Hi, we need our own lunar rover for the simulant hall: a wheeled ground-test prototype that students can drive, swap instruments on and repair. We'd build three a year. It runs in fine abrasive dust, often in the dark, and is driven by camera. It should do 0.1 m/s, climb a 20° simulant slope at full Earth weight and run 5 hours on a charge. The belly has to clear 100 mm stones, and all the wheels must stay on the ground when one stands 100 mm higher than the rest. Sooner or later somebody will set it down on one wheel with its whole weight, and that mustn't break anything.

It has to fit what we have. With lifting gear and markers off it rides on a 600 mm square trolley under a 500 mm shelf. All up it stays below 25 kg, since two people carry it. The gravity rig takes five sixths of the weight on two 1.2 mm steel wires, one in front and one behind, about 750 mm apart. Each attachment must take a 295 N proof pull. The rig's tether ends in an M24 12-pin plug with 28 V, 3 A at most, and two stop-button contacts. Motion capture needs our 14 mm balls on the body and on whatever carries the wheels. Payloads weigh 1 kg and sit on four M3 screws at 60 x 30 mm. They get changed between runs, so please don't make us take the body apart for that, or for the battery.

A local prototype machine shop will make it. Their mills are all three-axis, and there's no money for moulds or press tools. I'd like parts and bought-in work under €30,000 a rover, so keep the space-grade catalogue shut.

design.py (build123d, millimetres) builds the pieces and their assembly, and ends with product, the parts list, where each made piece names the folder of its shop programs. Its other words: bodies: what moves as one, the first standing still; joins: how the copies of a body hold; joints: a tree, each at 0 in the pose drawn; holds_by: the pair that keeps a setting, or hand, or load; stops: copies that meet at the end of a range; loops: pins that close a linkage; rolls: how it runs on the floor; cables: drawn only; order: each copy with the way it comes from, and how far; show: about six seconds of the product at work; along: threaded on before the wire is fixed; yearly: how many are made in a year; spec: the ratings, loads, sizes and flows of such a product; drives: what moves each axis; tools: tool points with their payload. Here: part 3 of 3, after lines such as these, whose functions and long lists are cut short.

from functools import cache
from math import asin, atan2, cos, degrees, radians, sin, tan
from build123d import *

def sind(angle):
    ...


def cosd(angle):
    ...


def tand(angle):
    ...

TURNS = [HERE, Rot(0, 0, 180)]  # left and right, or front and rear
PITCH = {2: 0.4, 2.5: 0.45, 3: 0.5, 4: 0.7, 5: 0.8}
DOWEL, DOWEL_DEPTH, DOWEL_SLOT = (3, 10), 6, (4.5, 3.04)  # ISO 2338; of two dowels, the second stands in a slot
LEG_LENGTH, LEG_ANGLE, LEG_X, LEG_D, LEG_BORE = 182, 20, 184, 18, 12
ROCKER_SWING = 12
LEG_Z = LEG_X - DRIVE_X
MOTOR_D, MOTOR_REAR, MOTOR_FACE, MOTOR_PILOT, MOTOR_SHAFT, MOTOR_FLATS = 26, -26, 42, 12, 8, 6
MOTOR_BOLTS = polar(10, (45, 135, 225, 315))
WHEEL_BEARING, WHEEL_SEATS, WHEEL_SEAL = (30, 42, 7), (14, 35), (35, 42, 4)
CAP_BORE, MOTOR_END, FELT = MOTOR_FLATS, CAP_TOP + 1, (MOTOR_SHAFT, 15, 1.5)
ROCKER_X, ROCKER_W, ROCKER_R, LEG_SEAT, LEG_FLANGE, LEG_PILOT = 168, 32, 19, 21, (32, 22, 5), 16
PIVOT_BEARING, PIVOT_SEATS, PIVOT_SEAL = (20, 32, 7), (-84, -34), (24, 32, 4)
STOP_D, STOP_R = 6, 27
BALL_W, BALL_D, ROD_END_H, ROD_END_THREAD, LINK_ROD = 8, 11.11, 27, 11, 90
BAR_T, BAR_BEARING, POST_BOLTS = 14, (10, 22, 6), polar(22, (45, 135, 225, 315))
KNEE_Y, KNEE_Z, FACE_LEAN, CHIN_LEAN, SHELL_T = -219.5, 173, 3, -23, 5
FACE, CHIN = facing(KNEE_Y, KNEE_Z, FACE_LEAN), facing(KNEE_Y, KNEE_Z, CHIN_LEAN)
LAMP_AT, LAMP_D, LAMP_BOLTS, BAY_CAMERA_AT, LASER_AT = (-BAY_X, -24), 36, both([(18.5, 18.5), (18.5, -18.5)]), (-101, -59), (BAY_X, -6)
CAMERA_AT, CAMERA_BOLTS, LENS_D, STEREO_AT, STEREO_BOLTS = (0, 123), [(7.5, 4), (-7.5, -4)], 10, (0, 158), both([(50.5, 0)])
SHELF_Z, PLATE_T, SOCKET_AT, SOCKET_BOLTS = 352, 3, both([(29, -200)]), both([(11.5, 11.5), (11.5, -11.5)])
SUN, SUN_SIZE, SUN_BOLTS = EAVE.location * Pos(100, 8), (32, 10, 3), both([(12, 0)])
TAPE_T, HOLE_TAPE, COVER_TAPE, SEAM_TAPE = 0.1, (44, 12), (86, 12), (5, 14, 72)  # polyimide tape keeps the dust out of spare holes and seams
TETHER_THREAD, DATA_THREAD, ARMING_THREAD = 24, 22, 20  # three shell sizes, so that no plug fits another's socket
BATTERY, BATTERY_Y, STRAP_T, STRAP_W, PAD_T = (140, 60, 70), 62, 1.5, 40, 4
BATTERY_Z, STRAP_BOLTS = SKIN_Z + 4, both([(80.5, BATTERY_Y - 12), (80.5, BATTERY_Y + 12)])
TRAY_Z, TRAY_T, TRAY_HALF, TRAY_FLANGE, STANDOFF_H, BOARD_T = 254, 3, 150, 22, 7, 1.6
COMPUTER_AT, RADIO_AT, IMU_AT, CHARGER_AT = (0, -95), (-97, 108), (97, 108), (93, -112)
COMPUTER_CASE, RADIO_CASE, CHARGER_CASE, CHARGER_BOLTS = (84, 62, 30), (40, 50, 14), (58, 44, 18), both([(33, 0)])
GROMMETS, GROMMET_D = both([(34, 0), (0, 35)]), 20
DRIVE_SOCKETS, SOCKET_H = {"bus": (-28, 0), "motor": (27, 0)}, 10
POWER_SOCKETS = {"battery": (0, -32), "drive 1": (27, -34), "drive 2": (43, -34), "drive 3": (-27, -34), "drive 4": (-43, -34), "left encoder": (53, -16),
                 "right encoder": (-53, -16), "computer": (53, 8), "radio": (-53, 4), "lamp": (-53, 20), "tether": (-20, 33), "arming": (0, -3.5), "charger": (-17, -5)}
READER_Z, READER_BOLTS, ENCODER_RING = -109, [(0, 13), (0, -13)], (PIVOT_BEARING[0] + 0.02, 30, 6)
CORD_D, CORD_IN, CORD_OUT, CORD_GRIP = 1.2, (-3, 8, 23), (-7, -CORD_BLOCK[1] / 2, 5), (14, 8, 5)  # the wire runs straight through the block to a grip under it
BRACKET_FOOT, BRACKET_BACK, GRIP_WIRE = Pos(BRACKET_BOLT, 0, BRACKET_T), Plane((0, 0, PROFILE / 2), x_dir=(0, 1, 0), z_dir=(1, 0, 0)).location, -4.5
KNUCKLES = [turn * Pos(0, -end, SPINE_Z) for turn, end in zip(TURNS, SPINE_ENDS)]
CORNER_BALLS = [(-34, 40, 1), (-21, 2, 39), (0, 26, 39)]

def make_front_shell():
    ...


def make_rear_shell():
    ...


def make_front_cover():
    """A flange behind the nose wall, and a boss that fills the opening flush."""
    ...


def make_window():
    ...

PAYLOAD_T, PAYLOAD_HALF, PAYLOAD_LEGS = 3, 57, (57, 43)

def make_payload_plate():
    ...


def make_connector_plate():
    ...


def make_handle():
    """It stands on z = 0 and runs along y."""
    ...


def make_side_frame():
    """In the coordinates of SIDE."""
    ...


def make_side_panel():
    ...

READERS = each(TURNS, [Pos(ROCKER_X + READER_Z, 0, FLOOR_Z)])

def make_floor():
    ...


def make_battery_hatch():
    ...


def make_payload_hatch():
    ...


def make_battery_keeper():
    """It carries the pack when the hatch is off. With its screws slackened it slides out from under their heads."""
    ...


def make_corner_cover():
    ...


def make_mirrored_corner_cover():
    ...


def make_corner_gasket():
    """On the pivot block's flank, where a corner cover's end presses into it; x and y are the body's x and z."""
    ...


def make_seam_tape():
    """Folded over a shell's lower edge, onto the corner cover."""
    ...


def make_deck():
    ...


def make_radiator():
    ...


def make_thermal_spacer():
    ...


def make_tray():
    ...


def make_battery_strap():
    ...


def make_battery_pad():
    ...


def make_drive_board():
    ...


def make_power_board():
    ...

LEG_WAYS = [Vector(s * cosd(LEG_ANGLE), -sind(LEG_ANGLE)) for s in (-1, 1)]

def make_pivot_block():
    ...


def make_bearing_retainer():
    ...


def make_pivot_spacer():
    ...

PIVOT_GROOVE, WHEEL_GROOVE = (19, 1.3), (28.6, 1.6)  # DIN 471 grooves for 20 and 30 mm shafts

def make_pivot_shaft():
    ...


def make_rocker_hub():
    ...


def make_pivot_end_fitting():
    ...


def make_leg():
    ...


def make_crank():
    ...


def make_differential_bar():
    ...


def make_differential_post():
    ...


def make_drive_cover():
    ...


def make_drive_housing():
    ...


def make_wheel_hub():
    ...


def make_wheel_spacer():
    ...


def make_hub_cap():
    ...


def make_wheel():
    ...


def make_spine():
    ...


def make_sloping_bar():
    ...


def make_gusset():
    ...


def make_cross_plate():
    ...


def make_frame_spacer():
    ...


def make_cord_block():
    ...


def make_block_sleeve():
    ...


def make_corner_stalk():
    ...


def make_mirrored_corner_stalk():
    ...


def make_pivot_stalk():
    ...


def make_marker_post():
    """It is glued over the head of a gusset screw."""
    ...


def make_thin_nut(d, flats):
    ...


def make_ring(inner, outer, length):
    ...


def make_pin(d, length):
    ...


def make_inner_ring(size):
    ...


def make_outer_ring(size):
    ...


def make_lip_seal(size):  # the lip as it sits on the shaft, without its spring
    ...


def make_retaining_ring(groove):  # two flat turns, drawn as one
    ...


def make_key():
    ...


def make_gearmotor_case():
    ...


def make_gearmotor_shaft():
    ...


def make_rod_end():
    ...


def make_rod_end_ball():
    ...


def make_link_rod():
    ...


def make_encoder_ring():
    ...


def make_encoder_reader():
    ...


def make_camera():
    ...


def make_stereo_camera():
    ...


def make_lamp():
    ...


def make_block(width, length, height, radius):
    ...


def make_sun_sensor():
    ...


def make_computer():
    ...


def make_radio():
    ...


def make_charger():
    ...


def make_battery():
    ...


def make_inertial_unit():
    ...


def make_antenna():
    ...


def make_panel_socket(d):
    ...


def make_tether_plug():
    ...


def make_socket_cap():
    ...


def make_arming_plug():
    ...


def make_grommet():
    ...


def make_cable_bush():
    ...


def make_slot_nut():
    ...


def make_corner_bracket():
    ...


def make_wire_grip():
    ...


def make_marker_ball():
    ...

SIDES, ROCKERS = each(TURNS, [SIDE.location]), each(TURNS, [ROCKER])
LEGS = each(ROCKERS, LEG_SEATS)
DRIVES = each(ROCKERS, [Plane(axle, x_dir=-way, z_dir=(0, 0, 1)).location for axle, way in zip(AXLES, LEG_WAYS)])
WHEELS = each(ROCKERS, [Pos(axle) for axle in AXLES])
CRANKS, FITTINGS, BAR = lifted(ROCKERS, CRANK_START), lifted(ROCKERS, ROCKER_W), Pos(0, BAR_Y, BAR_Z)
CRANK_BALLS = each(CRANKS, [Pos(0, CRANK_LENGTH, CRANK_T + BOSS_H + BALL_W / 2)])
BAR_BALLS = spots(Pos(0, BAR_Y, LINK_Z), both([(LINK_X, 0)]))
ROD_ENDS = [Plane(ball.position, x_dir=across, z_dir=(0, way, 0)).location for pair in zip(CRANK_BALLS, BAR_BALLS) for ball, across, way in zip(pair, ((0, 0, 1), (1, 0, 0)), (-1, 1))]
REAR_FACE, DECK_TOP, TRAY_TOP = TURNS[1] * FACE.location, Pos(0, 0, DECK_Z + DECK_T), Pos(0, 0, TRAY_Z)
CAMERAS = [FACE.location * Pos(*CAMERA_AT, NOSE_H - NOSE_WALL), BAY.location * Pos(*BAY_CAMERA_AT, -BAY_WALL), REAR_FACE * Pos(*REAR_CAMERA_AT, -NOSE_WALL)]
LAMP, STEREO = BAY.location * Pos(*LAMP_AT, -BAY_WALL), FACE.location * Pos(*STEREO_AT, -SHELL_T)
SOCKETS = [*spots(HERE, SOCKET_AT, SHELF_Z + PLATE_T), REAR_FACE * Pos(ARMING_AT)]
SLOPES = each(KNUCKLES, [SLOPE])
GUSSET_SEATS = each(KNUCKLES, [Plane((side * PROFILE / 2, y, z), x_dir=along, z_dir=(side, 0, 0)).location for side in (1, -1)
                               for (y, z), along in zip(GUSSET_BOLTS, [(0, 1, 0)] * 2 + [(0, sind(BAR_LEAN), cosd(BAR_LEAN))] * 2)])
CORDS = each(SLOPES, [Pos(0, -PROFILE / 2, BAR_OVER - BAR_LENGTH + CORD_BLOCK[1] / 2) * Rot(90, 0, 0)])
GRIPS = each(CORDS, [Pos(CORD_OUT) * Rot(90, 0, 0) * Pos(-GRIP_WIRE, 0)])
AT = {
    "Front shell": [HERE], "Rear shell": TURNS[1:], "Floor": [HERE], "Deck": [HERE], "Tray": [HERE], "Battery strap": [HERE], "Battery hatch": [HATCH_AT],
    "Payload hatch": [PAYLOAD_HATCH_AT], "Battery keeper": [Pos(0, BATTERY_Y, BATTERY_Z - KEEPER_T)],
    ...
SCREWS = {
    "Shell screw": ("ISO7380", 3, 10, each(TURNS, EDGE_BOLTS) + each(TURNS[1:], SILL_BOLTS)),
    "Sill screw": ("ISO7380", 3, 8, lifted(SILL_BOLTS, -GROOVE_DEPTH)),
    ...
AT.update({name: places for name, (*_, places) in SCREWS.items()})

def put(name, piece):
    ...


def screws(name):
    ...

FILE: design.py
if __name__ == "__main__":
    assembly = Compound(children=[
        *put("Front shell", make_front_shell()),  # Front shell
        *put("Rear shell", make_rear_shell()),  # Rear shell
        *put("Front cover", make_front_cover()),  # Front cover
        *put("Window", make_window()),  # Window
        *put("Payload plate", make_payload_plate()),  # Payload plate
        *put("Connector plate", make_connector_plate()),  # Connector plate
        *put("Handle", make_handle()),  # Handle
        *put("Side frame", make_side_frame()),  # Side frame
        *put("Side panel", make_side_panel()),  # Side panel
        *put("Floor", make_floor()),  # Floor
        *put("Corner cover", make_corner_cover()),  # Corner cover
        *put("Mirrored corner cover", make_mirrored_corner_cover()),  # Mirrored corner cover
        *put("Corner gasket", make_corner_gasket()),  # Corner gasket
        *put("Deck", make_deck()),  # Deck
        *put("Radiator", make_radiator()),  # Radiator
        *put("Thermal spacer", make_thermal_spacer()),  # Thermal spacer
        *put("Tray", make_tray()),  # Tray
        *put("Battery strap", make_battery_strap()),  # Battery strap
        *put("Battery pad", make_battery_pad()),  # Battery pad
        *put("Battery keeper", make_battery_keeper()),  # Battery keeper
        *put("Battery hatch", make_battery_hatch()),  # Battery hatch
        *put("Payload hatch", make_payload_hatch()),  # Payload hatch
        *put("Drive board", make_drive_board()),  # Drive board
        *put("Power board", make_power_board()),  # Power board
        *put("Pivot block", make_pivot_block()),  # Pivot block
        *put("Bearing retainer", make_bearing_retainer()),  # Bearing retainer
        *put("Pivot spacer", make_pivot_spacer()),  # Pivot spacer
        *put("Pivot shaft", make_pivot_shaft()),  # Pivot shaft
        *put("Rocker hub", make_rocker_hub()),  # Rocker hub
        *put("Pivot end fitting", make_pivot_end_fitting()),  # Pivot end fitting
        *put("Leg", make_leg()),  # Leg
        *put("Crank", make_crank()),  # Crank
        *put("Differential bar", make_differential_bar()),  # Differential bar
        *put("Differential post", make_differential_post()),  # Differential post
        *put("Drive cover", make_drive_cover()),  # Drive cover
        *put("Drive housing", make_drive_housing()),  # Drive housing
        *put("Wheel hub", make_wheel_hub()),  # Wheel hub
        *put("Wheel spacer", make_wheel_spacer()),  # Wheel spacer
        *put("Hub cap", make_hub_cap()),  # Hub cap
        *put("Wheel", make_wheel()),  # Wheel
        *put("Spine", make_spine()),  # Spine
        *put("Sloping bar", make_sloping_bar()),  # Sloping bar
        *put("Gusset", make_gusset()),  # Gusset
        *put("Cross plate", make_cross_plate()),  # Cross plate
        *put("Frame spacer", make_frame_spacer()),  # Frame spacer
        *put("Block sleeve", make_block_sleeve()),  # Block sleeve
        *put("Cord block", make_cord_block()),  # Cord block
        *put("Corner stalk", make_corner_stalk()),  # Corner stalk
        *put("Mirrored corner stalk", make_mirrored_corner_stalk()),  # Mirrored corner stalk
        *put("Pivot stalk", make_pivot_stalk()),  # Pivot stalk
        *put("Marker post", make_marker_post()),  # Marker post
        *put("Pivot bearing inner ring", make_inner_ring(PIVOT_BEARING)),  # Pivot bearing inner ring
        *put("Pivot bearing outer ring", make_outer_ring(PIVOT_BEARING)),  # Pivot bearing outer ring
        *put("Bar bearing inner ring", make_inner_ring(BAR_BEARING)),  # Bar bearing inner ring
        *put("Bar bearing outer ring", make_outer_ring(BAR_BEARING)),  # Bar bearing outer ring
        *put("Wheel bearing inner ring", make_inner_ring(WHEEL_BEARING)),  # Wheel bearing inner ring
        *put("Wheel bearing outer ring", make_outer_ring(WHEEL_BEARING)),  # Wheel bearing outer ring
        *put("Pivot seal", make_lip_seal(PIVOT_SEAL)),  # Pivot seal
        *put("Wheel seal", make_lip_seal(WHEEL_SEAL)),  # Wheel seal
        *put("Pivot retaining ring", make_retaining_ring(PIVOT_GROOVE)),  # Pivot retaining ring
        *put("Wheel retaining ring", make_retaining_ring(WHEEL_GROOVE)),  # Wheel retaining ring
        *put("Stop pin", make_pin(STOP_D, 24)),  # Stop pin
        *put("Hub dowel", make_pin(4, 12)),  # Hub dowel
        *put("Block dowel", make_pin(*DOWEL)),  # Block dowel
        *put("Frame dowel", make_pin(*DOWEL)),  # Frame dowel
        *put("Shell dowel", make_pin(*DOWEL)),  # Shell dowel
        *put("Tray pin", make_pin(*DOWEL)),  # Tray pin
        *put("Crank key", make_key()),  # Crank key
        *put("Rocker encoder ring", make_encoder_ring()),  # Rocker encoder ring
        *put("Rocker encoder reader", make_encoder_reader()),  # Rocker encoder reader
        *put("Bar washer", make_ring(4.3, 12, 1)),  # Bar washer
        *put("Cap felt", make_ring(*FELT)),  # Cap felt
        *put("Cap washer", make_ring(3.2, FELT[1], 1)),  # Cap washer
        *put("Rod end", make_rod_end()),  # Rod end
        *put("Crank ball", make_rod_end_ball()),  # Crank ball
        *put("Bar ball", make_rod_end_ball()),  # Bar ball
        *put("Link rod", make_link_rod()),  # Link rod
        *put("Link nut", make_thin_nut(5, 8)),  # Link nut
        *put("Gearmotor", make_gearmotor_case()),  # Gearmotor
        *put("Gearmotor shaft", make_gearmotor_shaft()),  # Gearmotor shaft
        *put("Battery", make_battery()),  # Battery
        *put("Standoff", make_ring(3, 4.2, STANDOFF_H + TRAY_T)),  # Standoff
        *put("Grommet", make_grommet()),  # Grommet
        *put("Cable bush", make_cable_bush()),  # Cable bush
        *put("Computer", make_computer()),  # Computer
        *put("Radio", make_radio()),  # Radio
        *put("Inertial unit", make_inertial_unit()),  # Inertial unit
        *put("Charger", make_charger()),  # Charger
        *put("Camera", make_camera()),  # Camera
        *put("Stereo camera", make_stereo_camera()),  # Stereo camera
        *put("Lamp", make_lamp()),  # Lamp
        *put("Line laser", make_block(36, 9, 12, 1)),  # Line laser
        *put("Sun sensor", make_sun_sensor()),  # Sun sensor
        *put("Antenna", make_antenna()),  # Antenna
        *put("Antenna nut", make_thin_nut(10, 16)),  # Antenna nut
        *put("Panel socket", make_panel_socket(TETHER_THREAD)),  # Panel socket
        *put("Data socket", make_panel_socket(DATA_THREAD)),  # Data socket
        *put("Arming socket", make_panel_socket(ARMING_THREAD)),  # Arming socket
        *put("Tether plug", make_tether_plug()),  # Tether plug
        *put("Socket cap", make_socket_cap()),  # Socket cap
        *put("Arming plug", make_arming_plug()),  # Arming plug
        *put("Slot nut", make_slot_nut()),  # Slot nut
        *put("Corner bracket", make_corner_bracket()),  # Corner bracket
        *put("Block washer", make_ring(5.3, 10, 1)),  # Block washer
        *put("Wire grip", make_wire_grip()),  # Wire grip
        *put("Hole tape", make_block(*HOLE_TAPE, TAPE_T, 0)),  # Hole tape
        *put("Cover tape", make_block(*COVER_TAPE, TAPE_T, 0)),  # Cover tape
        *put("Seam tape", make_seam_tape()),  # Seam tape
        *put("Vent filter", make_block(26, 16, 0.2, 3)),  # Vent filter
        *put("Corner marker ball", make_marker_ball()),  # Corner marker ball

        *put("Pivot marker ball", make_marker_ball()),  # Pivot marker ball
        *put("Frame marker ball", make_marker_ball()),  # Frame marker ball
        *screws("Shell screw"),  # Shell screw
        *screws("Sill screw"),  # Sill screw
        *screws("Groove screw"),  # Groove screw
        *screws("Handle screw"),  # Handle screw
        *screws("Cover screw"),  # Cover screw
        *screws("Blanking screw"),  # Blanking screw
        *screws("Panel screw"),  # Panel screw
        *screws("Deck screw"),  # Deck screw
        *screws("Radiator screw"),  # Radiator screw
        *screws("Plate screw"),  # Plate screw
        *screws("Socket screw"),  # Socket screw
        *screws("Skirt screw"),  # Skirt screw
        *screws("Strap screw"),  # Strap screw
        *screws("Tray screw"),  # Tray screw
        *screws("Board screw"),  # Board screw
        *screws("Unit screw"),  # Unit screw
        *screws("Camera screw"),  # Camera screw
        *screws("Sun sensor screw"),  # Sun sensor screw
        *screws("Lamp screw"),  # Lamp screw
        *screws("Stereo camera screw"),  # Stereo camera screw
        *screws("Reader screw"),  # Reader screw
        *screws("Block screw"),  # Block screw
        *screws("Foot screw"),  # Foot screw
        *screws("Hatch screw"),  # Hatch screw
        *screws("Keeper screw"),  # Keeper screw
        *screws("Ring screw"),  # Ring screw
        *screws("Retainer screw"),  # Retainer screw
        *screws("Post screw"),  # Post screw
        *screws("Bar screw"),  # Bar screw
        *screws("Crank ball screw"),  # Crank ball screw
        *screws("Bar ball screw"),  # Bar ball screw
        *screws("Clamp screw"),  # Clamp screw
        *screws("Rocker screw"),  # Rocker screw
        *screws("Leg screw"),  # Leg screw
        *screws("Leg lock screw"),  # Leg lock screw
        *screws("Drive screw"),  # Drive screw
        *screws("Motor screw"),  # Motor screw
        *screws("Wheel screw"),  # Wheel screw
        *screws("Cap screw"),  # Cap screw
        *screws("Corner stalk screw"),  # Corner stalk screw
        *screws("Pivot stalk screw"),  # Pivot stalk screw
        *screws("Lift screw"),  # Lift screw
        *screws("Spine screw"),  # Spine screw
        *screws("Gusset screw"),  # Gusset screw
        *screws("Cord block screw"),  # Cord block screw
        *screws("Bracket screw"),  # Bracket screw
        *screws("Bracket foot screw"),  # Bracket foot screw
    ])

AL6061, AL7075, AL5052, SATIN, BRIGHT = "aluminium 6061-T6", "aluminium 7075-T6", "aluminium 5052-H32", "aluminium", "polished aluminium"
GEARMOTOR = "brushless planetary gear motor 26 mm, 24 V 12 W, 300:1 high-torque gearhead, 13 rpm, 4 N m, 8 N m peak, shaft with two flats, Hall sensors and encoder"
THIN_BEARING, ROD_END = "thin section bearing 30 x 42 x 7, radial, 2.9 kN", "female rod end M5, right-hand, bore 5, 5.3 kN"
ENCODER = "magnetic encoder ring and reader 30, bore 20, absolute 14 bit, 5 V"


def made(name, material, finish):
    return {name: {"folder": name.lower().replace(" ", "_"), "material": material, "finish": finish}}


def bought(name, material, grams, finish=None, **more):
    return {"bought": name, "material": material, "finish": finish or material, "grams": grams, **more}


def thread(d, start, end, male=False, pitch=None):
    return {"male": male, "d": d, "pitch": pitch or PITCH[d], "from": start, "to": end}


def tapped(d, points, start, end):
    return [thread(d, (x, y, start), (x, y, end)) for x, y in points]


def coupling(d, male=False):
    return [thread(d, (0, 0, 15), (0, 0, 4), True, 1.5) if male else thread(d, (0, 0, 5.5), (0, 0, 15), pitch=1.5)]


PIECES = {
    **made("Front shell", AL6061, SATIN),
    **made("Rear shell", AL6061, SATIN),
    **made("Front cover", AL6061, SATIN),
    **made("Window", "acrylic", "#d9801f plastic"),
    **made("Payload plate", AL5052, SATIN),
    **made("Connector plate", AL6061, SATIN),
    **made("Handle", AL6061, BRIGHT),
    **made("Side frame", AL6061, SATIN),
    **made("Side panel", AL6061, "#73767a aluminium"),
    **made("Floor", AL6061, SATIN),
    **made("Corner cover", AL5052, "#9a5a72 paint"),
    **made("Mirrored corner cover", AL5052, "#9a5a72 paint"),
    **made("Corner gasket", "foam", "black rubber"),
    **made("Deck", AL6061, SATIN),
    **made("Radiator", AL6061, SATIN),
    **made("Thermal spacer", AL6061, SATIN),
    **made("Tray", AL5052, SATIN),
    **made("Battery strap", AL5052, SATIN),
    **made("Battery pad", "foam", "black rubber"),
    **made("Battery keeper", "stainless steel 304", "stainless steel"),
    **made("Battery hatch", AL6061, SATIN),
    **made("Payload hatch", AL6061, SATIN),
    **made("Drive board", "FR4", "green plastic"),
    **made("Power board", "FR4", "green plastic"),
    **made("Pivot block", AL7075, BRIGHT),
    **made("Bearing retainer", "stainless steel 304", "stainless steel"),
    **made("Pivot spacer", AL6061, SATIN),
    **made("Pivot shaft", "stainless steel 303", "stainless steel"),
    **made("Rocker hub", AL7075, BRIGHT),
    **made("Pivot end fitting", AL7075, BRIGHT),
    **made("Leg", AL7075, BRIGHT),
    **made("Crank", AL7075, BRIGHT),
    **made("Differential bar", AL7075, BRIGHT),
    **made("Differential post", AL7075, BRIGHT),
    **made("Drive cover", AL7075, BRIGHT),
    **made("Drive housing", AL7075, BRIGHT),
    **made("Wheel hub", AL7075, BRIGHT),
    **made("Wheel spacer", AL6061, SATIN),
    **made("Hub cap", AL7075, BRIGHT),
    **made("Wheel", AL6061, BRIGHT),
    **made("Spine", "aluminium 6063-T6", SATIN),
    **made("Sloping bar", "aluminium 6063-T6", SATIN),
    **made("Gusset", AL6061, "#1c1c1e aluminium"),
    **made("Cross plate", AL6061, SATIN),
    **made("Frame spacer", AL6061, "#1c1c1e aluminium"),
    **made("Block sleeve", "stainless steel 303", "stainless steel"),
    **made("Cord block", "PA12", "black plastic"),
    **made("Corner stalk", "PA12", "light grey plastic"),
    **made("Mirrored corner stalk", "PA12", "light grey plastic"),
    **made("Pivot stalk", "PA12", "light grey plastic"),
    **made("Marker post", "PA12", "dark grey plastic"),
    "Pivot bearing inner ring": {"bought": "BEARING 6804"},
    "Pivot bearing outer ring": {"bought": "BEARING 6804"},
    "Bar bearing inner ring": {"bought": "BEARING 6900"},
    "Bar bearing outer ring": {"bought": "BEARING 6900"},
    "Wheel bearing inner ring": bought(THIN_BEARING, "stainless steel", 10),
    "Wheel bearing outer ring": bought(THIN_BEARING, "stainless steel", 15),
    "Pivot seal": bought("spring-loaded PTFE rotary shaft seal 24 x 32 x 4", "PTFE", 3, "black plastic"),
    "Wheel seal": bought("spring-loaded PTFE rotary shaft seal 35 x 42 x 4", "PTFE", 3, "black plastic"),
    "Pivot retaining ring": bought("spiral retaining ring (shaft circlip) 20 x 1.2, groove 19 x 1.3", "stainless spring steel", 1.4, "stainless steel", flexible=True),
    "Wheel retaining ring": bought("spiral retaining ring (shaft circlip) 30 x 1.5, groove 28.6 x 1.6", "stainless spring steel", 2.5, "stainless steel", flexible=True),
    "Stop pin": bought("hardened dowel pin 6 m6 x 24, steel, ISO 8734", "hardened steel, 60 HRC", 5.3, "ground steel"),
    "Hub dowel": bought("hardened dowel pin 4 m6 x 12, steel, ISO 8734", "hardened steel, 60 HRC", 1.2, "ground steel"),
    **{name: {"bought": f"ISO2338 {DOWEL[0]}x{DOWEL[1]}"} for name in ("Block dowel", "Frame dowel", "Shell dowel", "Tray pin")},
    "Crank key": bought("parallel key DIN6885 A 6 x 6 x 14, steel C45", "steel", 3.6),
    "Rocker encoder ring": bought(ENCODER, "stainless steel", 18, threads=[thread(3, *[(0, d / 2, ENCODER_RING[2] / 2) for d in ENCODER_RING[1::-1]])]),
    "Rocker encoder reader": bought(ENCODER, "aluminium", 5, "black plastic"),
    "Bar washer": bought("large washer ISO7093 M4, 12 x 1", "stainless steel", 0.8),
    "Cap washer": bought("large washer M3, 15 x 1", "stainless steel", 1.3),
    "Cap felt": bought("felt washer 8 x 15 x 1.5", "felt", 0.1, "grey felt"),
    "Rod end": bought(ROD_END, "stainless steel", 12.2, threads=[thread(5, (0, 0, -ROD_END_H), (0, 0, ROD_END_THREAD - ROD_END_H))]),
    "Crank ball": bought(ROD_END, "bearing steel", 3.8, "chrome"),
    "Bar ball": bought(ROD_END, "bearing steel", 3.8, "chrome"),
    "Link rod": {"bought": f"ROD M5x{LINK_ROD}"},
    "Link nut": {"bought": "ISO4035 M5"},
    "Gearmotor": bought(GEARMOTOR, "stainless steel", 175, threads=tapped(3, MOTOR_BOLTS, MOTOR_FACE, MOTOR_FACE - 6)),
    "Gearmotor shaft": bought(GEARMOTOR, "stainless steel", 12, threads=tapped(3, [(0, 0)], MOTOR_END, MOTOR_END - 9)),
    "Battery": bought("lithium-ion battery pack 7S3P 25.2 V 10 Ah 252 Wh with protection, balancing and thermistor", "lithium cells", 1250, "blue plastic"),
    "Standoff": {"bought": "STANDOFF M3x10"},
    "Grommet": bought("quick-fit rubber grommet for a 20 mm hole, 20 x 15, 3 mm panel", "rubber", 2, "black rubber"),
    "Cable bush": bought("flanged nylon cable bush for a 12 mm hole, bore 9.5, 10 long", "PA6", 0.5, "black plastic"),
    "Computer": bought("fanless computer module 12 V 12 W with RS-485, Ethernet and camera ports", "aluminium", 330, "black anodised aluminium"),
    "Radio": bought("2.4 GHz radio modem 12 V 3 W with two antenna ports", "aluminium", 60),
    "Inertial unit": bought("inertial measurement unit 5 V 0.4 W", "aluminium", 20, "red anodised aluminium"),
    "Charger": bought("CC-CV charger module for 7 lithium-ion cells, 20 to 36 V in, 29.4 V 2.5 A out, with precharge, cut-off and thermistor input", "aluminium", 75),
    "Camera": bought("camera module 5 V 0.8 W, 20 x 20, with 10 mm lens", "aluminium", 14, "#d0507f plastic", threads=tapped(2, CAMERA_BOLTS, 0, -5)),
    "Stereo camera": bought("stereo depth camera module 5 V 2.5 W", "aluminium", 45, "black plastic"),
    "Lamp": bought("LED flood lamp 12 V 3 W, 36 mm lens", "aluminium", 40, "#d8d0bc plastic", threads=tapped(2.5, LAMP_BOLTS, 0, -4)),
    "Line laser": bought("line laser module 5 V 0.2 W", "aluminium", 9, "black plastic"),
    "Sun sensor": bought("two-axis sun sensor 5 V 0.05 W", "aluminium", 3),
    "Antenna": bought("2.4 GHz stub antenna 20 x 56 with M10 stud", "ABS", 28, "black plastic", threads=[thread(10, (0, 0, 0), (0, 0, -16), True, 1.5)]),
    "Antenna nut": {"bought": "ISO4035 M10"},
    "Panel socket": bought("circular connector, flange socket M24, 12 pins, 50 V 7.5 A", "PA6-GF30", 18, "black plastic", threads=coupling(TETHER_THREAD, True)),
    "Data socket": bought("circular connector, flange socket M22, 8 pins, 50 V 2 A", "PA6-GF30", 17, "black plastic", threads=coupling(DATA_THREAD, True)),
    "Arming socket": bought("circular connector, flange socket M20, 4 female contacts, 50 V 13 A", "PA6-GF30", 16, "black plastic", threads=coupling(ARMING_THREAD, True)),
    "Tether plug": bought("circular cable plug M24 with gland, 12 pins, 50 V 7.5 A", "PA6-GF30", 42, "black plastic", threads=coupling(TETHER_THREAD)),
    "Socket cap": bought("dust cap for circular connector M22", "PA6-GF30", 7, "black plastic", threads=coupling(DATA_THREAD)),
    "Arming plug": bought("circular shorting plug M20, 4 pins, 50 V 13 A", "PA6-GF30", 14, "red plastic", threads=coupling(ARMING_THREAD)),
    "Corner bracket": bought("corner bracket 20 x 20 x 17 for profile, slot 5, die-cast", "aluminium", 6),
    "Block washer": {"bought": "ISO7089 M5", "material": "stainless steel A2", "finish": "stainless steel"},
    "Wire grip": bought("simplex wire rope grip for 1 to 2 mm wire", "stainless steel", 4),
    **{name: bought(f"self-adhesive polyimide tape, {size}", "polyimide", grams, "#d9901a plastic", flexible=True)
       for name, size, grams in (("Hole tape", "12 x 44", 0.07), ("Cover tape", "12 x 86", 0.15), ("Seam tape", "19 x 72", 0.2))},
    "Vent filter": bought("self-adhesive polyester filter fleece 26 x 16, 5 micron", "polyester", 0.1, "white plastic", flexible=True),
    "Slot nut": bought("T-slot nut for profile, slot 5, M5, drop-in with ball, steel", "mild steel", 2.2, "zinc steel", threads=tapped(5, [(0, 0)], 0.8, -3.7)),
    **{f"{name} marker ball": bought("reflective marker ball 14 mm", "ABS", 1.3, "grey plastic") for name in ("Corner", "Pivot", "Frame")},
    **{name: {"bought": f"{standard} M{d}x{length}", "material": "stainless steel A2, with thread lock", "finish": "stainless steel"} for name, (standard, d, length, _) in SCREWS.items()},
}


def copies(*names, share=0, of=1):
    """The copies of these pieces; with share and of, those of one side or one wheel."""
    return [f"{name}-{k + 1}" for name in names for count in [len(AT[name]) // of] for k in range(share * count, (share + 1) * count)]


def place_of(copy):
    name, _, number = copy.rpartition("-")
    return AT[name][int(number) - 1]


def point(place, *at):
    return [round(v, 3) for v in (place * Pos(*at)).position] if at else [round(v, 3) for v in place.position]


def way(place, along=(0, 0, 1)):
    return [round(v, 5) for v in (place * Pos(along)).position - place.position]


def fit(names, travel, along=(0, 0, 1), **share):
    """The steps that bring copies in along one of their own axes."""
    steps = []
    for name in names.split(", "):
        ways = {}
        for copy in copies(name, **share):
            ways.setdefault(tuple(way(place_of(copy), along)), []).append(copy)
        steps += [{"put": group, "from": list(toward), "travel": travel} for toward, group in ways.items()]
    return steps


def drive_in(names, **share):
    return [step for name in names.split(", ") for step in fit(name, SCREWS[name][2] + 1, **share)]


def bearing(name, number, along=(0, 0, 1), travel=70):
    rings = [f"{name} bearing {ring} ring-{number}" for ring in ("inner", "outer")]
    return {"put": rings, "from": way(place_of(rings[0]), along), "travel": travel}


def built_aside(name, first, steps, toward, travel):
    return [{"group": name, "steps": [{"put": [first]}, *steps]}, {"put": [f"@{name}"], "from": toward, "travel": travel}]


BACK = (0, 0, -1)


def pivot_steps(k):
    side = dict(share=k, of=2)
    inside = [bearing("Pivot", 2 * k + 2, BACK), *fit("Pivot spacer", 60, BACK, **side), bearing("Pivot", 2 * k + 1, BACK), *fit("Bearing retainer", 10, BACK, **side),
              *drive_in("Retainer screw", **side), *fit("Stop pin", 15, BACK, **side), *fit("Pivot seal, Frame dowel", 15, **side)]
    frame = fit("Shell dowel, Tray pin", 10, **side)
    return [*built_aside(f"pivot {k + 1}", f"Pivot block-{k + 1}", inside, [0, 0, 1], 30), *drive_in("Foot screw", **side),
            *built_aside(f"frame {k + 1}", f"Side frame-{k + 1}", frame, way(SIDES[k]), 20), *drive_in("Block screw", **side),
            {"put": [f"Corner gasket-{2 * k + 1}"], "from": way(TURNS[k], (0, -1, 0)), "travel": 10}, {"put": [f"Corner gasket-{2 * k + 2}"], "from": way(TURNS[k], (0, 1, 0)), "travel": 10},
            *fit("Pivot shaft", 120, **side), *fit("Pivot retaining ring", 32, BACK, **side), *fit("Crank key", 8, **side), *fit("Crank", 30, BACK, **side),
            *drive_in("Clamp screw", **side), *fit("Rocker encoder reader", 20, (-1, 0, 0), **side), *drive_in("Reader screw", **side), *fit("Rocker encoder ring", 12, BACK, **side),
            *drive_in("Ring screw", **side)]


def link_steps(k):
    side, ends = dict(share=k, of=2), (2 * k + 1, 2 * k + 2)
    parts = [*fit("Link nut", 16, **side), *[{"put": [f"Rod end-{n}", f"{ball}-{k + 1}"], "from": way(ROD_ENDS[n - 1]), "travel": 14} for n, ball in zip(ends, ("Crank ball", "Bar ball"))]]
    return [*built_aside(f"link {k + 1}", f"Link rod-{k + 1}", parts, [0, 0, 1], 30), *drive_in("Crank ball screw, Bar ball screw", **side)]


def drive_steps(k):
    wheel, outward = dict(share=k, of=4), way(DRIVES[k])
    motor = {"put": copies("Gearmotor", "Gearmotor shaft", **wheel), "from": way(DRIVES[k], BACK), "travel": 70}
    in_hub = [bearing("Wheel", 2 * k + 1), *fit("Wheel spacer", 45, **wheel), bearing("Wheel", 2 * k + 2), *fit("Wheel seal", 8, **wheel)]
    parts = [motor, *drive_in("Motor screw", **wheel), *built_aside(f"hub {k + 1}", f"Wheel hub-{k + 1}", in_hub, outward, 60),
             *fit("Wheel retaining ring, Hub cap, Cap felt, Cap washer", 20, **wheel), *drive_in("Cap screw", **wheel)]
    return [*fit("Cable bush, Leg", 15, **wheel), *drive_in("Leg screw", **wheel), {"put": [f"Drive cover-{k + 1}"], "from": way(LEGS[k]), "travel": 30},
            *drive_in("Leg lock screw", **wheel), *built_aside(f"drive {k + 1}", f"Drive housing-{k + 1}", parts, outward, 35), *drive_in("Drive screw", **wheel)]


def rocker_steps(k):
    side = dict(share=k, of=2)
    return [*fit("Hub dowel", 14, **side), *built_aside(f"rocker {k + 1}", f"Rocker hub-{k + 1}", drive_steps(2 * k) + drive_steps(2 * k + 1), way(ROCKERS[k]), 30),
            *fit("Pivot end fitting", 10, **side), *drive_in("Rocker screw", **side)]


def sensor_steps(k):
    return [*fit("Camera", 20, BACK, share=k, of=3), *drive_in("Camera screw", share=k, of=3)]


def socket_steps(k):
    return [*fit(("Panel socket", "Data socket", "Arming socket")[k], 20), *drive_in("Socket screw", share=k, of=3)]


def offload_steps():
    def slid(numbers, toward, travel):
        return [{"put": [f"Slot nut-{n}"], "from": toward, "travel": travel} for n in numbers]

    steps = []
    for k in range(2):
        end, first, outward = dict(share=k, of=2), 8 * k, way(KNUCKLES[k], (0, -1, 0))
        steps += slid([25 + 2 * k, 26 + 2 * k] + [first + n for n in (2, 1, 6, 5)] + [17 + 2 * k, 18 + 2 * k], outward, 130)
        nuts = slid([first + n for n in (4, 3, 8, 7)], way(SLOPES[k]), 95) + slid([21 + 2 * k, 22 + 2 * k], way(SLOPES[k], BACK), 60)
        steps += built_aside(f"bar {k + 1}", f"Sloping bar-{k + 1}", nuts, outward, 20)
        steps += [{"put": [f"Gusset-{2 * k + n + 1}"], "from": way(GUSSET_SEATS[first + 4 * n]), "travel": 10} for n in range(2)]
        steps += [*drive_in("Gusset screw", **end), *fit("Cross plate", 10, BACK, **end), *drive_in("Spine screw", **end)]
    return [*steps, *fit("Corner bracket", 25), *drive_in("Bracket screw, Bracket foot screw"), *fit("Cord block", 10), *fit("Block sleeve, Block washer", 22),
            *drive_in("Cord block screw"), *fit("Wire grip, Marker post, Frame marker ball", 10)]


FRONT_STEPS = [*fit("Front cover", 30, BACK), *drive_in("Cover screw"), *fit("Payload plate", 30, BACK), *drive_in("Groove screw"), *sensor_steps(0), *sensor_steps(1),
               *fit("Stereo camera", 16, BACK), *drive_in("Stereo camera screw"), *fit("Lamp, Line laser", 8, BACK), *drive_in("Lamp screw"), *fit("Window, Sun sensor, Vent filter", 6),
               *drive_in("Sun sensor screw"), *fit("Connector plate", 30), *drive_in("Plate screw"), *socket_steps(0), *socket_steps(1)]
TRAY_STEPS = [*fit("Standoff", 12, BACK), *fit("Grommet", 10), *fit("Drive board, Power board, Computer, Radio, Inertial unit, Charger", 10), *drive_in("Board screw, Unit screw")]
BAR_STEPS = [bearing("Bar", 2, BACK, 30), bearing("Bar", 1, BACK, 30)]
DECK_STEPS = [*fit("Antenna", 20), *fit("Antenna nut", 12), *fit("Thermal spacer, Radiator", 10), *drive_in("Radiator screw")]
# The rockers go on while the body is still open at its top, ends and sides. Each motor's lead, plug first, passes its leg, the hub and the hollow shaft;
# once the tray is in, it is pushed up through a grommet and plugged in from above. Leads have no steps here
ORDER = [
    {"put": ["Floor-1"]}, *fit("Block dowel", 15), *pivot_steps(0), *pivot_steps(1),
    *fit("Corner cover", 180, (0, -1, 0)), *fit("Mirrored corner cover", 180, (0, 1, 0)), *drive_in("Skirt screw"),
    *built_aside("strap", "Battery strap-1", fit("Battery pad", 80, BACK), [0, 0, 1], 20), *drive_in("Strap screw"), *fit("Differential post", 10), *drive_in("Post screw"),
    *built_aside("differential bar", "Differential bar-1", BAR_STEPS, [0, 0, 1], 30), *fit("Bar washer", 5), *drive_in("Bar screw"), *link_steps(0), *link_steps(1),
    *rocker_steps(0), *rocker_steps(1), *built_aside("tray", "Tray-1", TRAY_STEPS, [0, -1, 0], 380), *drive_in("Tray screw"),
    *built_aside("front", "Front shell-1", FRONT_STEPS, way(FACE.location), 70), *built_aside("rear", "Rear shell-1", sensor_steps(2) + socket_steps(2), way(REAR_FACE), 50),
    *drive_in("Shell screw, Sill screw, Blanking screw"), *fit("Seam tape", 15, (0, 1, 0)), *fit("Hole tape, Cover tape, Handle", 10),
    *[{"put": [copy], "path": [way(place_of(copy), (0, 0, 17)), way(place_of(copy), (12, 0, 0))]} for copy in copies("Handle screw")],
    *built_aside("deck", "Deck-1", DECK_STEPS, [0, 0, 1], 40), *drive_in("Deck screw"),
    *[{"put": [f"Side panel-{k + 1}"], "path": [way(side, (0, 50, 0)), way(side, (0, 0, 60))]} for k, side in enumerate(SIDES)], *drive_in("Panel screw"),
    *fit("Wheel", 70), *drive_in("Wheel screw"),
    *fit("Corner stalk, Mirrored corner stalk, Pivot stalk", 10), *drive_in("Corner stalk screw, Pivot stalk screw"), *fit("Corner marker ball, Pivot marker ball", 8),
    *fit("Frame spacer", 10), *built_aside("offload frame", "Spine-1", offload_steps(), [0, 0, 1], 220), *drive_in("Lift screw"),
    *fit("Battery", 85, BACK), *fit("Battery keeper", 10, BACK), *drive_in("Keeper screw"), *fit("Battery hatch, Payload hatch", 10, BACK), *drive_in("Hatch screw"),
    *fit("Tether plug, Socket cap, Arming plug", 14),
]

SIDE_NAMES, WHEEL_NAMES = ("left", "right"), ("left front wheel", "left rear wheel", "right rear wheel", "right front wheel")
ON_ROCKER = ("Pivot shaft", "Pivot bearing inner ring", "Pivot retaining ring", "Crank key", "Crank", "Clamp screw", "Crank ball", "Crank ball screw", "Rocker encoder ring",
             "Ring screw", "Cable bush", "Hub dowel", "Rocker hub", "Pivot end fitting", "Rocker screw", "Pivot stalk", "Pivot stalk screw", "Pivot marker ball", "Leg", "Leg screw", "Leg lock screw",
             "Drive cover", "Drive screw", "Drive housing", "Gearmotor", "Motor screw", "Wheel bearing inner ring", "Wheel retaining ring")
ON_WHEEL = ("Wheel", "Wheel screw", "Hub cap", "Cap felt", "Cap washer", "Cap screw", "Gearmotor shaft", "Wheel hub", "Wheel spacer", "Wheel seal", "Wheel bearing outer ring")


def joined(many, few, how):
    """Each copy of the first piece to its copy of the second."""
    return [[copy, copies(few)[k * len(AT[few]) // len(AT[many])], how] for k, copy in enumerate(copies(many))]


def station(body, at, toward):
    return [body, [round(v, 2) for v in at], [round(v, 4) for v in toward.normalized()]]


def cable(d, *corners, first="body", finish="white plastic"):
    """Straight runs, bent at each corner to a little over three diameters; the first run and bend lie on the body first."""
    corners = [Vector(corner) for corner in corners]
    runs = [(b - a).normalized() for a, b in zip(corners, corners[1:])]
    stops = [(corners[0], runs[0])]
    for corner, before, after in zip(corners[1:], runs, runs[1:]):
        back = 3.15 * d * tand(before.get_angle(after) / 2)
        stops += [(corner - before * back, before), (corner + after * back, after)]
    return {"d": d, "finish": finish, "through": [station(first if k < 3 else "body", *stop) for k, stop in enumerate([*stops, (corners[-1], runs[-1])])]}


def loop(d, finish, *points):
    """A cable that hangs free through these points."""
    points = [Vector(p) for p in points]
    return {"d": d, "finish": finish, "through": [station("body", p, points[min(k + 1, len(points) - 1)] - points[max(k - 1, 0)]) for k, p in enumerate(points)]}


def rising(at, z):
    return [at, (at[0], at[1], z)]


def falling(at, z):
    return rising(at, z)[::-1]


def behind(place, depth, run):
    return [point(place, 0, 0, -depth), point(place, 0, 0, -depth - run)]


def drive_socket(k, name):
    return point(AT["Drive board"][k], *DRIVE_SOCKETS[name], BOARD_T + SOCKET_H)


def power_socket(name):
    return point(AT["Power board"][0], *POWER_SOCKETS[name], BOARD_T + SOCKET_H)


def port(x, end, z, reach=20):
    """Down from the height z to a port in the computer's front (-1) or rear (1) end."""
    y = COMPUTER_AT[1] + end * COMPUTER_CASE[1] / 2
    return [(x, y + end * reach, z), (x, y + end * reach, TRAY_Z + 12), (x, y, TRAY_Z + 12)]


def radio_port(x, y):
    return point(AT["Radio"][0], x, y, RADIO_CASE[2])


def motor_cable(k):
    """From the motor's side up the leg, through the hollow pivot and the tray to its board."""
    rocker, beside = ROCKERS[k // 2], LEG_WAYS[k % 2] * 2.3
    riser = point(rocker, beside.X, beside.Y, GROMMETS[0][0] - ROCKER_X)
    return cable(4, point(DRIVES[k], (MOTOR_D - 1) / 2, 0, LEG_Z), point(rocker, beside.X, beside.Y, LEG_X - ROCKER_X + 1), *rising(riser, 290),
                 *falling(drive_socket((0, 1, 3, 2)[k], "motor"), 290), first=f"{SIDE_NAMES[k // 2]} rocker")


def encoder_cable(k):
    return cable(2.5, point(READERS[k], -5, 0, 3), *rising(point(READERS[k], -29.5, 0, 3), 305), *falling(power_socket(f"{SIDE_NAMES[k]} encoder"), 305))


def offload_wire(k, lean, length, *tail):
    """Down from the rig, leaning outward by lean, through the block and its grip; the spare end hangs under them."""
    entry = Vector(point(CORDS[k], *CORD_IN))
    rise = Vector(way(TURNS[k], (0, -sind(lean), cosd(lean))))
    return loop(CORD_D, "stainless steel", entry + rise * length, entry + rise * 24, entry + rise * 12, entry, point(CORDS[k], *CORD_OUT), point(GRIPS[k], GRIP_WIRE, 0, CORD_GRIP[2]), *tail)


# Supply rails, on the power board:
#   tether  28 V, limited to 3 A: through a 7.5 A fuse and a diode to the charger, and nowhere else
#   battery 25.2 V (21 to 29.4), 10 A fuse; the charger (29.4 V, 2.5 A, with the pack's thermistor) feeds it ahead of the arming plug
#   pack    from the battery through the arming plug (two pins a pole), the main switch: with it out, neither battery nor tether reaches any load
#   motors  pack volts, 2 A rated and 4 A peak: through the relay and then a transistor, which charges the drives' 1.2 mF at 2.5 A after the contact has closed
#   12 V    3 A, 2.05 A with all on: computer 1 A, its cameras, laser, sun sensor and inertial unit 0.52 A, radio 0.25 A, lamp 0.25 A (switched by the computer), relay 0.03 A
#   5 V     1 A: the two rocker encoders, on plugs of another series than those of the drives
# Each gearmotor (9 N m an ampere: 0.5 A rated; its bridge's comparator cuts at 1 A, the gearhead's peak; Hall sensors, encoder, thermistor) has one 11-core cable
# to its drive board. Drive boards and rocker encoders talk to the computer on one RS-485 line. The stop button, at the far end of the tether or of the loose plug's lead, opens two loops: one drops
# the relay and the other the transistor, and either cuts the motors; the computer stays on. No brakes, no fan.
# Mean draw 45 W: 29 W of electronics with all on, 16 W to roll on level sand. Nine tenths of 252 Wh last 5 hours.
# Each lead ends in a keyed plug and is laced to tray or floor; a motor's plug (8 x 3.1) passes the bushes and the hollow pivot. Plugs and lacing are left out
CABLES = [  # inside
    *[motor_cable(k) for k in range(4)], *[encoder_cable(k) for k in range(2)],
    *[cable(4, *rising(power_socket(f"drive {k + 1}"), z), *falling(drive_socket(k, "bus"), z)) for k, z in enumerate((297, 290, 297, 290))],
    # the battery's lead lies in a loop, so that the pack drops clear of the belly before it is unplugged
    cable(5, *rising((55, 37, BATTERY_Z + BATTERY[2]), 215), (55, 80, 215), (0, 80, 215), *rising((*GROMMETS[2], 215), 292), *falling(power_socket("battery"), 292), finish="red plastic"),
    cable(5, *behind(SOCKETS[2], 11, 26), (0, 180, 292), *falling(power_socket("arming"), 292), finish="red plastic"),
    cable(5, *rising(point(SOCKETS[0], 0, 4, -11), 326), (29, -100, 326), *falling(power_socket("tether"), 326), finish="red plastic"),
    cable(5, *rising(power_socket("charger"), 303), (-17, 55, 303), (60, 55, 303), (60, -60, 303), *falling(point(AT["Charger"][0], -10, 10, CHARGER_CASE[2]), 303), finish="red plastic"),
    cable(4, *rising(power_socket("computer"), 312), *port(6, 1, 312)),
    cable(3, *rising(power_socket("radio"), 288), *falling(radio_port(8, -14), 288)),
    cable(3, *behind(LAMP, 12, 26), *falling(power_socket("lamp"), 334)),
    cable(3, *rising(radio_port(-8, -14), 312), *port(-16, 1, 312)),
    cable(3, *rising(point(AT["Inertial unit"][0], 0, 0, 14), 318), *port(22, 1, 318)),
    cable(3, *behind(CAMERAS[2], 14, 20), (-5, 150, 318), *port(-5, 1, 318)),
    cable(3, *behind(CAMERAS[0], 14, 30), *port(0, -1, 290, 20)),
    cable(3, *behind(CAMERAS[1], 14, 12), *port(-14, -1, 296)),
    cable(3, *behind(STEREO * Pos(12, 0), 3, 20), *port(12, -1, 326)),
    cable(2, *behind(AT["Line laser"][0], 0, 10), *port(22, -1, 310)),
    cable(2, *behind(SUN, SUN_SIZE[2], 36), *port(34, -1, 338, 10)),
    cable(4, point(SOCKETS[1], 0, 4, -11), *port(SOCKET_AT[1][0], -1, 0, 70)[1:]),
    cable(2.5, *rising(point(AT["Antenna"][0], 0, 0, -16), 346), *falling(radio_port(8, 14), 346), finish="black rubber"),
    cable(2.5, *rising(point(AT["Antenna"][1], 0, 0, -16), 330), *falling(radio_port(-8, 14), 300), finish="black rubber"),
    # the tether's slack loop and the two offload wires; all run on to the test rig, and stop short here
    loop(5, "#d9c4b8 plastic", point(SOCKETS[0], 0, 0, 60), (29, -200, 425), (40, -197, 444), (62, -190, 451), (87, -177, 442), (97, -160, 421), (84, -146, 401), (56, -137, 393), (13, -133, 402)),
    offload_wire(0, 40, 120, (-14, -377, 216), (-19, -368, 198), (-17, -366, 180), (-15, -366, 161), (-26, -366, 144), (-36, -366, 153), (-31, -364.5, 168),
                 (-17, -363.5, 182), (-2, -364, 200), (12, -366, 219)),
    offload_wire(1, 0, 180, (7, 368, 216), (7, 368, 195)),
]

product = {
    "name": "Lunar rover prototype",
    "yearly": 3,
    "pieces": PIECES,
    "bodies": {
        "body": ["Floor-1"],
        **{f"{name} rocker": copies(*ON_ROCKER, share=k, of=2) for k, name in enumerate(SIDE_NAMES)},
        **{name: copies(*ON_WHEEL, share=k, of=4) for k, name in enumerate(WHEEL_NAMES)},
        **{f"{name} link": copies("Link rod", "Link nut", "Rod end", share=k, of=2) for k, name in enumerate(SIDE_NAMES)},
        "differential bar": copies("Differential bar", "Bar bearing outer ring", "Bar ball", "Bar ball screw"),
    },
    "joins": [
        *joined("Leg", "Drive cover", "glue"), *joined("Window", "Front shell", "glue"), *joined("Line laser", "Front shell", "glue"), *joined("Battery pad", "Battery strap", "glue"),
        *joined("Pivot seal", "Pivot block", "press"), *joined("Stop pin", "Pivot block", "press"),
        *joined("Wheel seal", "Wheel hub", "press"), *joined("Bar bearing outer ring", "Differential bar", "press"),
        *[[ring, f"Wheel hub-{k // 2 + 1}", ("press", "glue")[k % 2]] for k, ring in enumerate(copies("Wheel bearing outer ring"))],
        *joined("Frame dowel", "Pivot block", "press"), *joined("Shell dowel", "Side frame", "press"), *joined("Tray pin", "Side frame", "press"),
        *joined("Corner gasket", "Pivot block", "glue"), *[[tape, copies("Front shell", "Rear shell")[k // 2], "glue"] for k, tape in enumerate(copies("Seam tape"))],
        *[[tape, "Front shell-1", "glue"] for tape in copies("Hole tape", "Cover tape", "Vent filter")],
        *joined("Hub dowel", "Pivot shaft", "press"), *joined("Crank", "Pivot shaft", "clamp"),
        *joined("Standoff", "Tray", "press"),  # self-clinching: the sheet flows under a head that is left out
        *joined("Pivot marker ball", "Pivot stalk", "glue"), *joined("Frame marker ball", "Marker post", "glue"), ["Marker post-1", "Gusset screw-15", "glue"],
        *[[ball, copies("Corner stalk", "Mirrored corner stalk")[k // len(CORNER_BALLS)], "glue"] for k, ball in enumerate(copies("Corner marker ball"))],
    ],
    "joints": [
        *[{"name": f"{name} rocker", "type": "hinge", "on": "body", "moves": f"{name} rocker", "at": point(ROCKERS[k], 0, 0, PIVOT_SEATS[1]), "axis": [1, 0, 0],
           "range": [-ROCKER_SWING, ROCKER_SWING], "holds_by": "load"} for k, name in enumerate(SIDE_NAMES)],  # uneven ground swings them
        {"name": "differential", "type": "hinge", "on": "body", "moves": "differential bar", "at": point(BAR), "axis": [0, 0, 1]},
        *[{"name": f"{name} link", "type": "ball", "on": f"{name} rocker", "moves": f"{name} link", "at": point(CRANK_BALLS[k]), "axis": [0, 1, 0]} for k, name in enumerate(SIDE_NAMES)],
        *[{"name": name, "type": "hinge", "on": f"{SIDE_NAMES[k // 2]} rocker", "moves": name, "at": point(WHEELS[k], 0, 0, 28), "axis": [1, 0, 0]} for k, name in enumerate(WHEEL_NAMES)],
    ],
    "loops": [{"between": [f"{name} link", "differential bar"], "type": "ball", "at": point(BAR_BALLS[k]), "axis": [0, 0, 1]} for k, name in enumerate(SIDE_NAMES)],
    "stops": [{"joint": f"{name} rocker", "at": (1 - 2 * k) * (1 - 2 * n) * ROCKER_SWING, "between": [f"Crank-{k + 1}", f"Stop pin-{2 * k + n + 1}"]} for k, name in enumerate(SIDE_NAMES) for n in range(2)],
    # each wheel runs on its own two ball bearings; the gearmotor only turns it
    "drives": [{"joint": name, "by": copies("Gearmotor", "Gearmotor shaft", share=k, of=4), "rated": 4, "peak": 8, "speed": 80, "brake": False} for k, name in enumerate(WHEEL_NAMES)],
    "rolls": {"along": [0, -1, 0], "wheels": [[name, f"Wheel-{k + 1}"] for k, name in enumerate(WHEEL_NAMES)]},
    "tools": [{"on": "Payload plate-1", "at": point(FACE.location, 0, 35, -SHELL_T - PAYLOAD_T), "payload_kg": 1}],
    "cables": CABLES,
    "order": ORDER,
    "show": [{"move": {"roll": 260}, "seconds": 2.4, "steady": True}, {"move": {"left rocker": 8, "roll": 340}, "seconds": 1}, {"move": {"left rocker": -8, "roll": 480}, "seconds": 1.6},
             {"move": {"left rocker": 0, "roll": 570}, "seconds": 1}],
    # 20 kg for the rover, and an estimate of 1.4 kg for the offload frame and markers
    # the two offload wires together hold three times the rover's weight
    "spec": {"grams": 21400, "volts": 25.2, "watts": 45, "run_hours": 5,
             "loads": [*[{"on": f"Cord block-{k + 1}", "newtons": 590 / 2, "way": [0, 0, 1], "at": point(block, *CORD_OUT)} for k, block in enumerate(CORDS)],
                       {"joint": "left rocker", "newton_metres": 40}]},
}
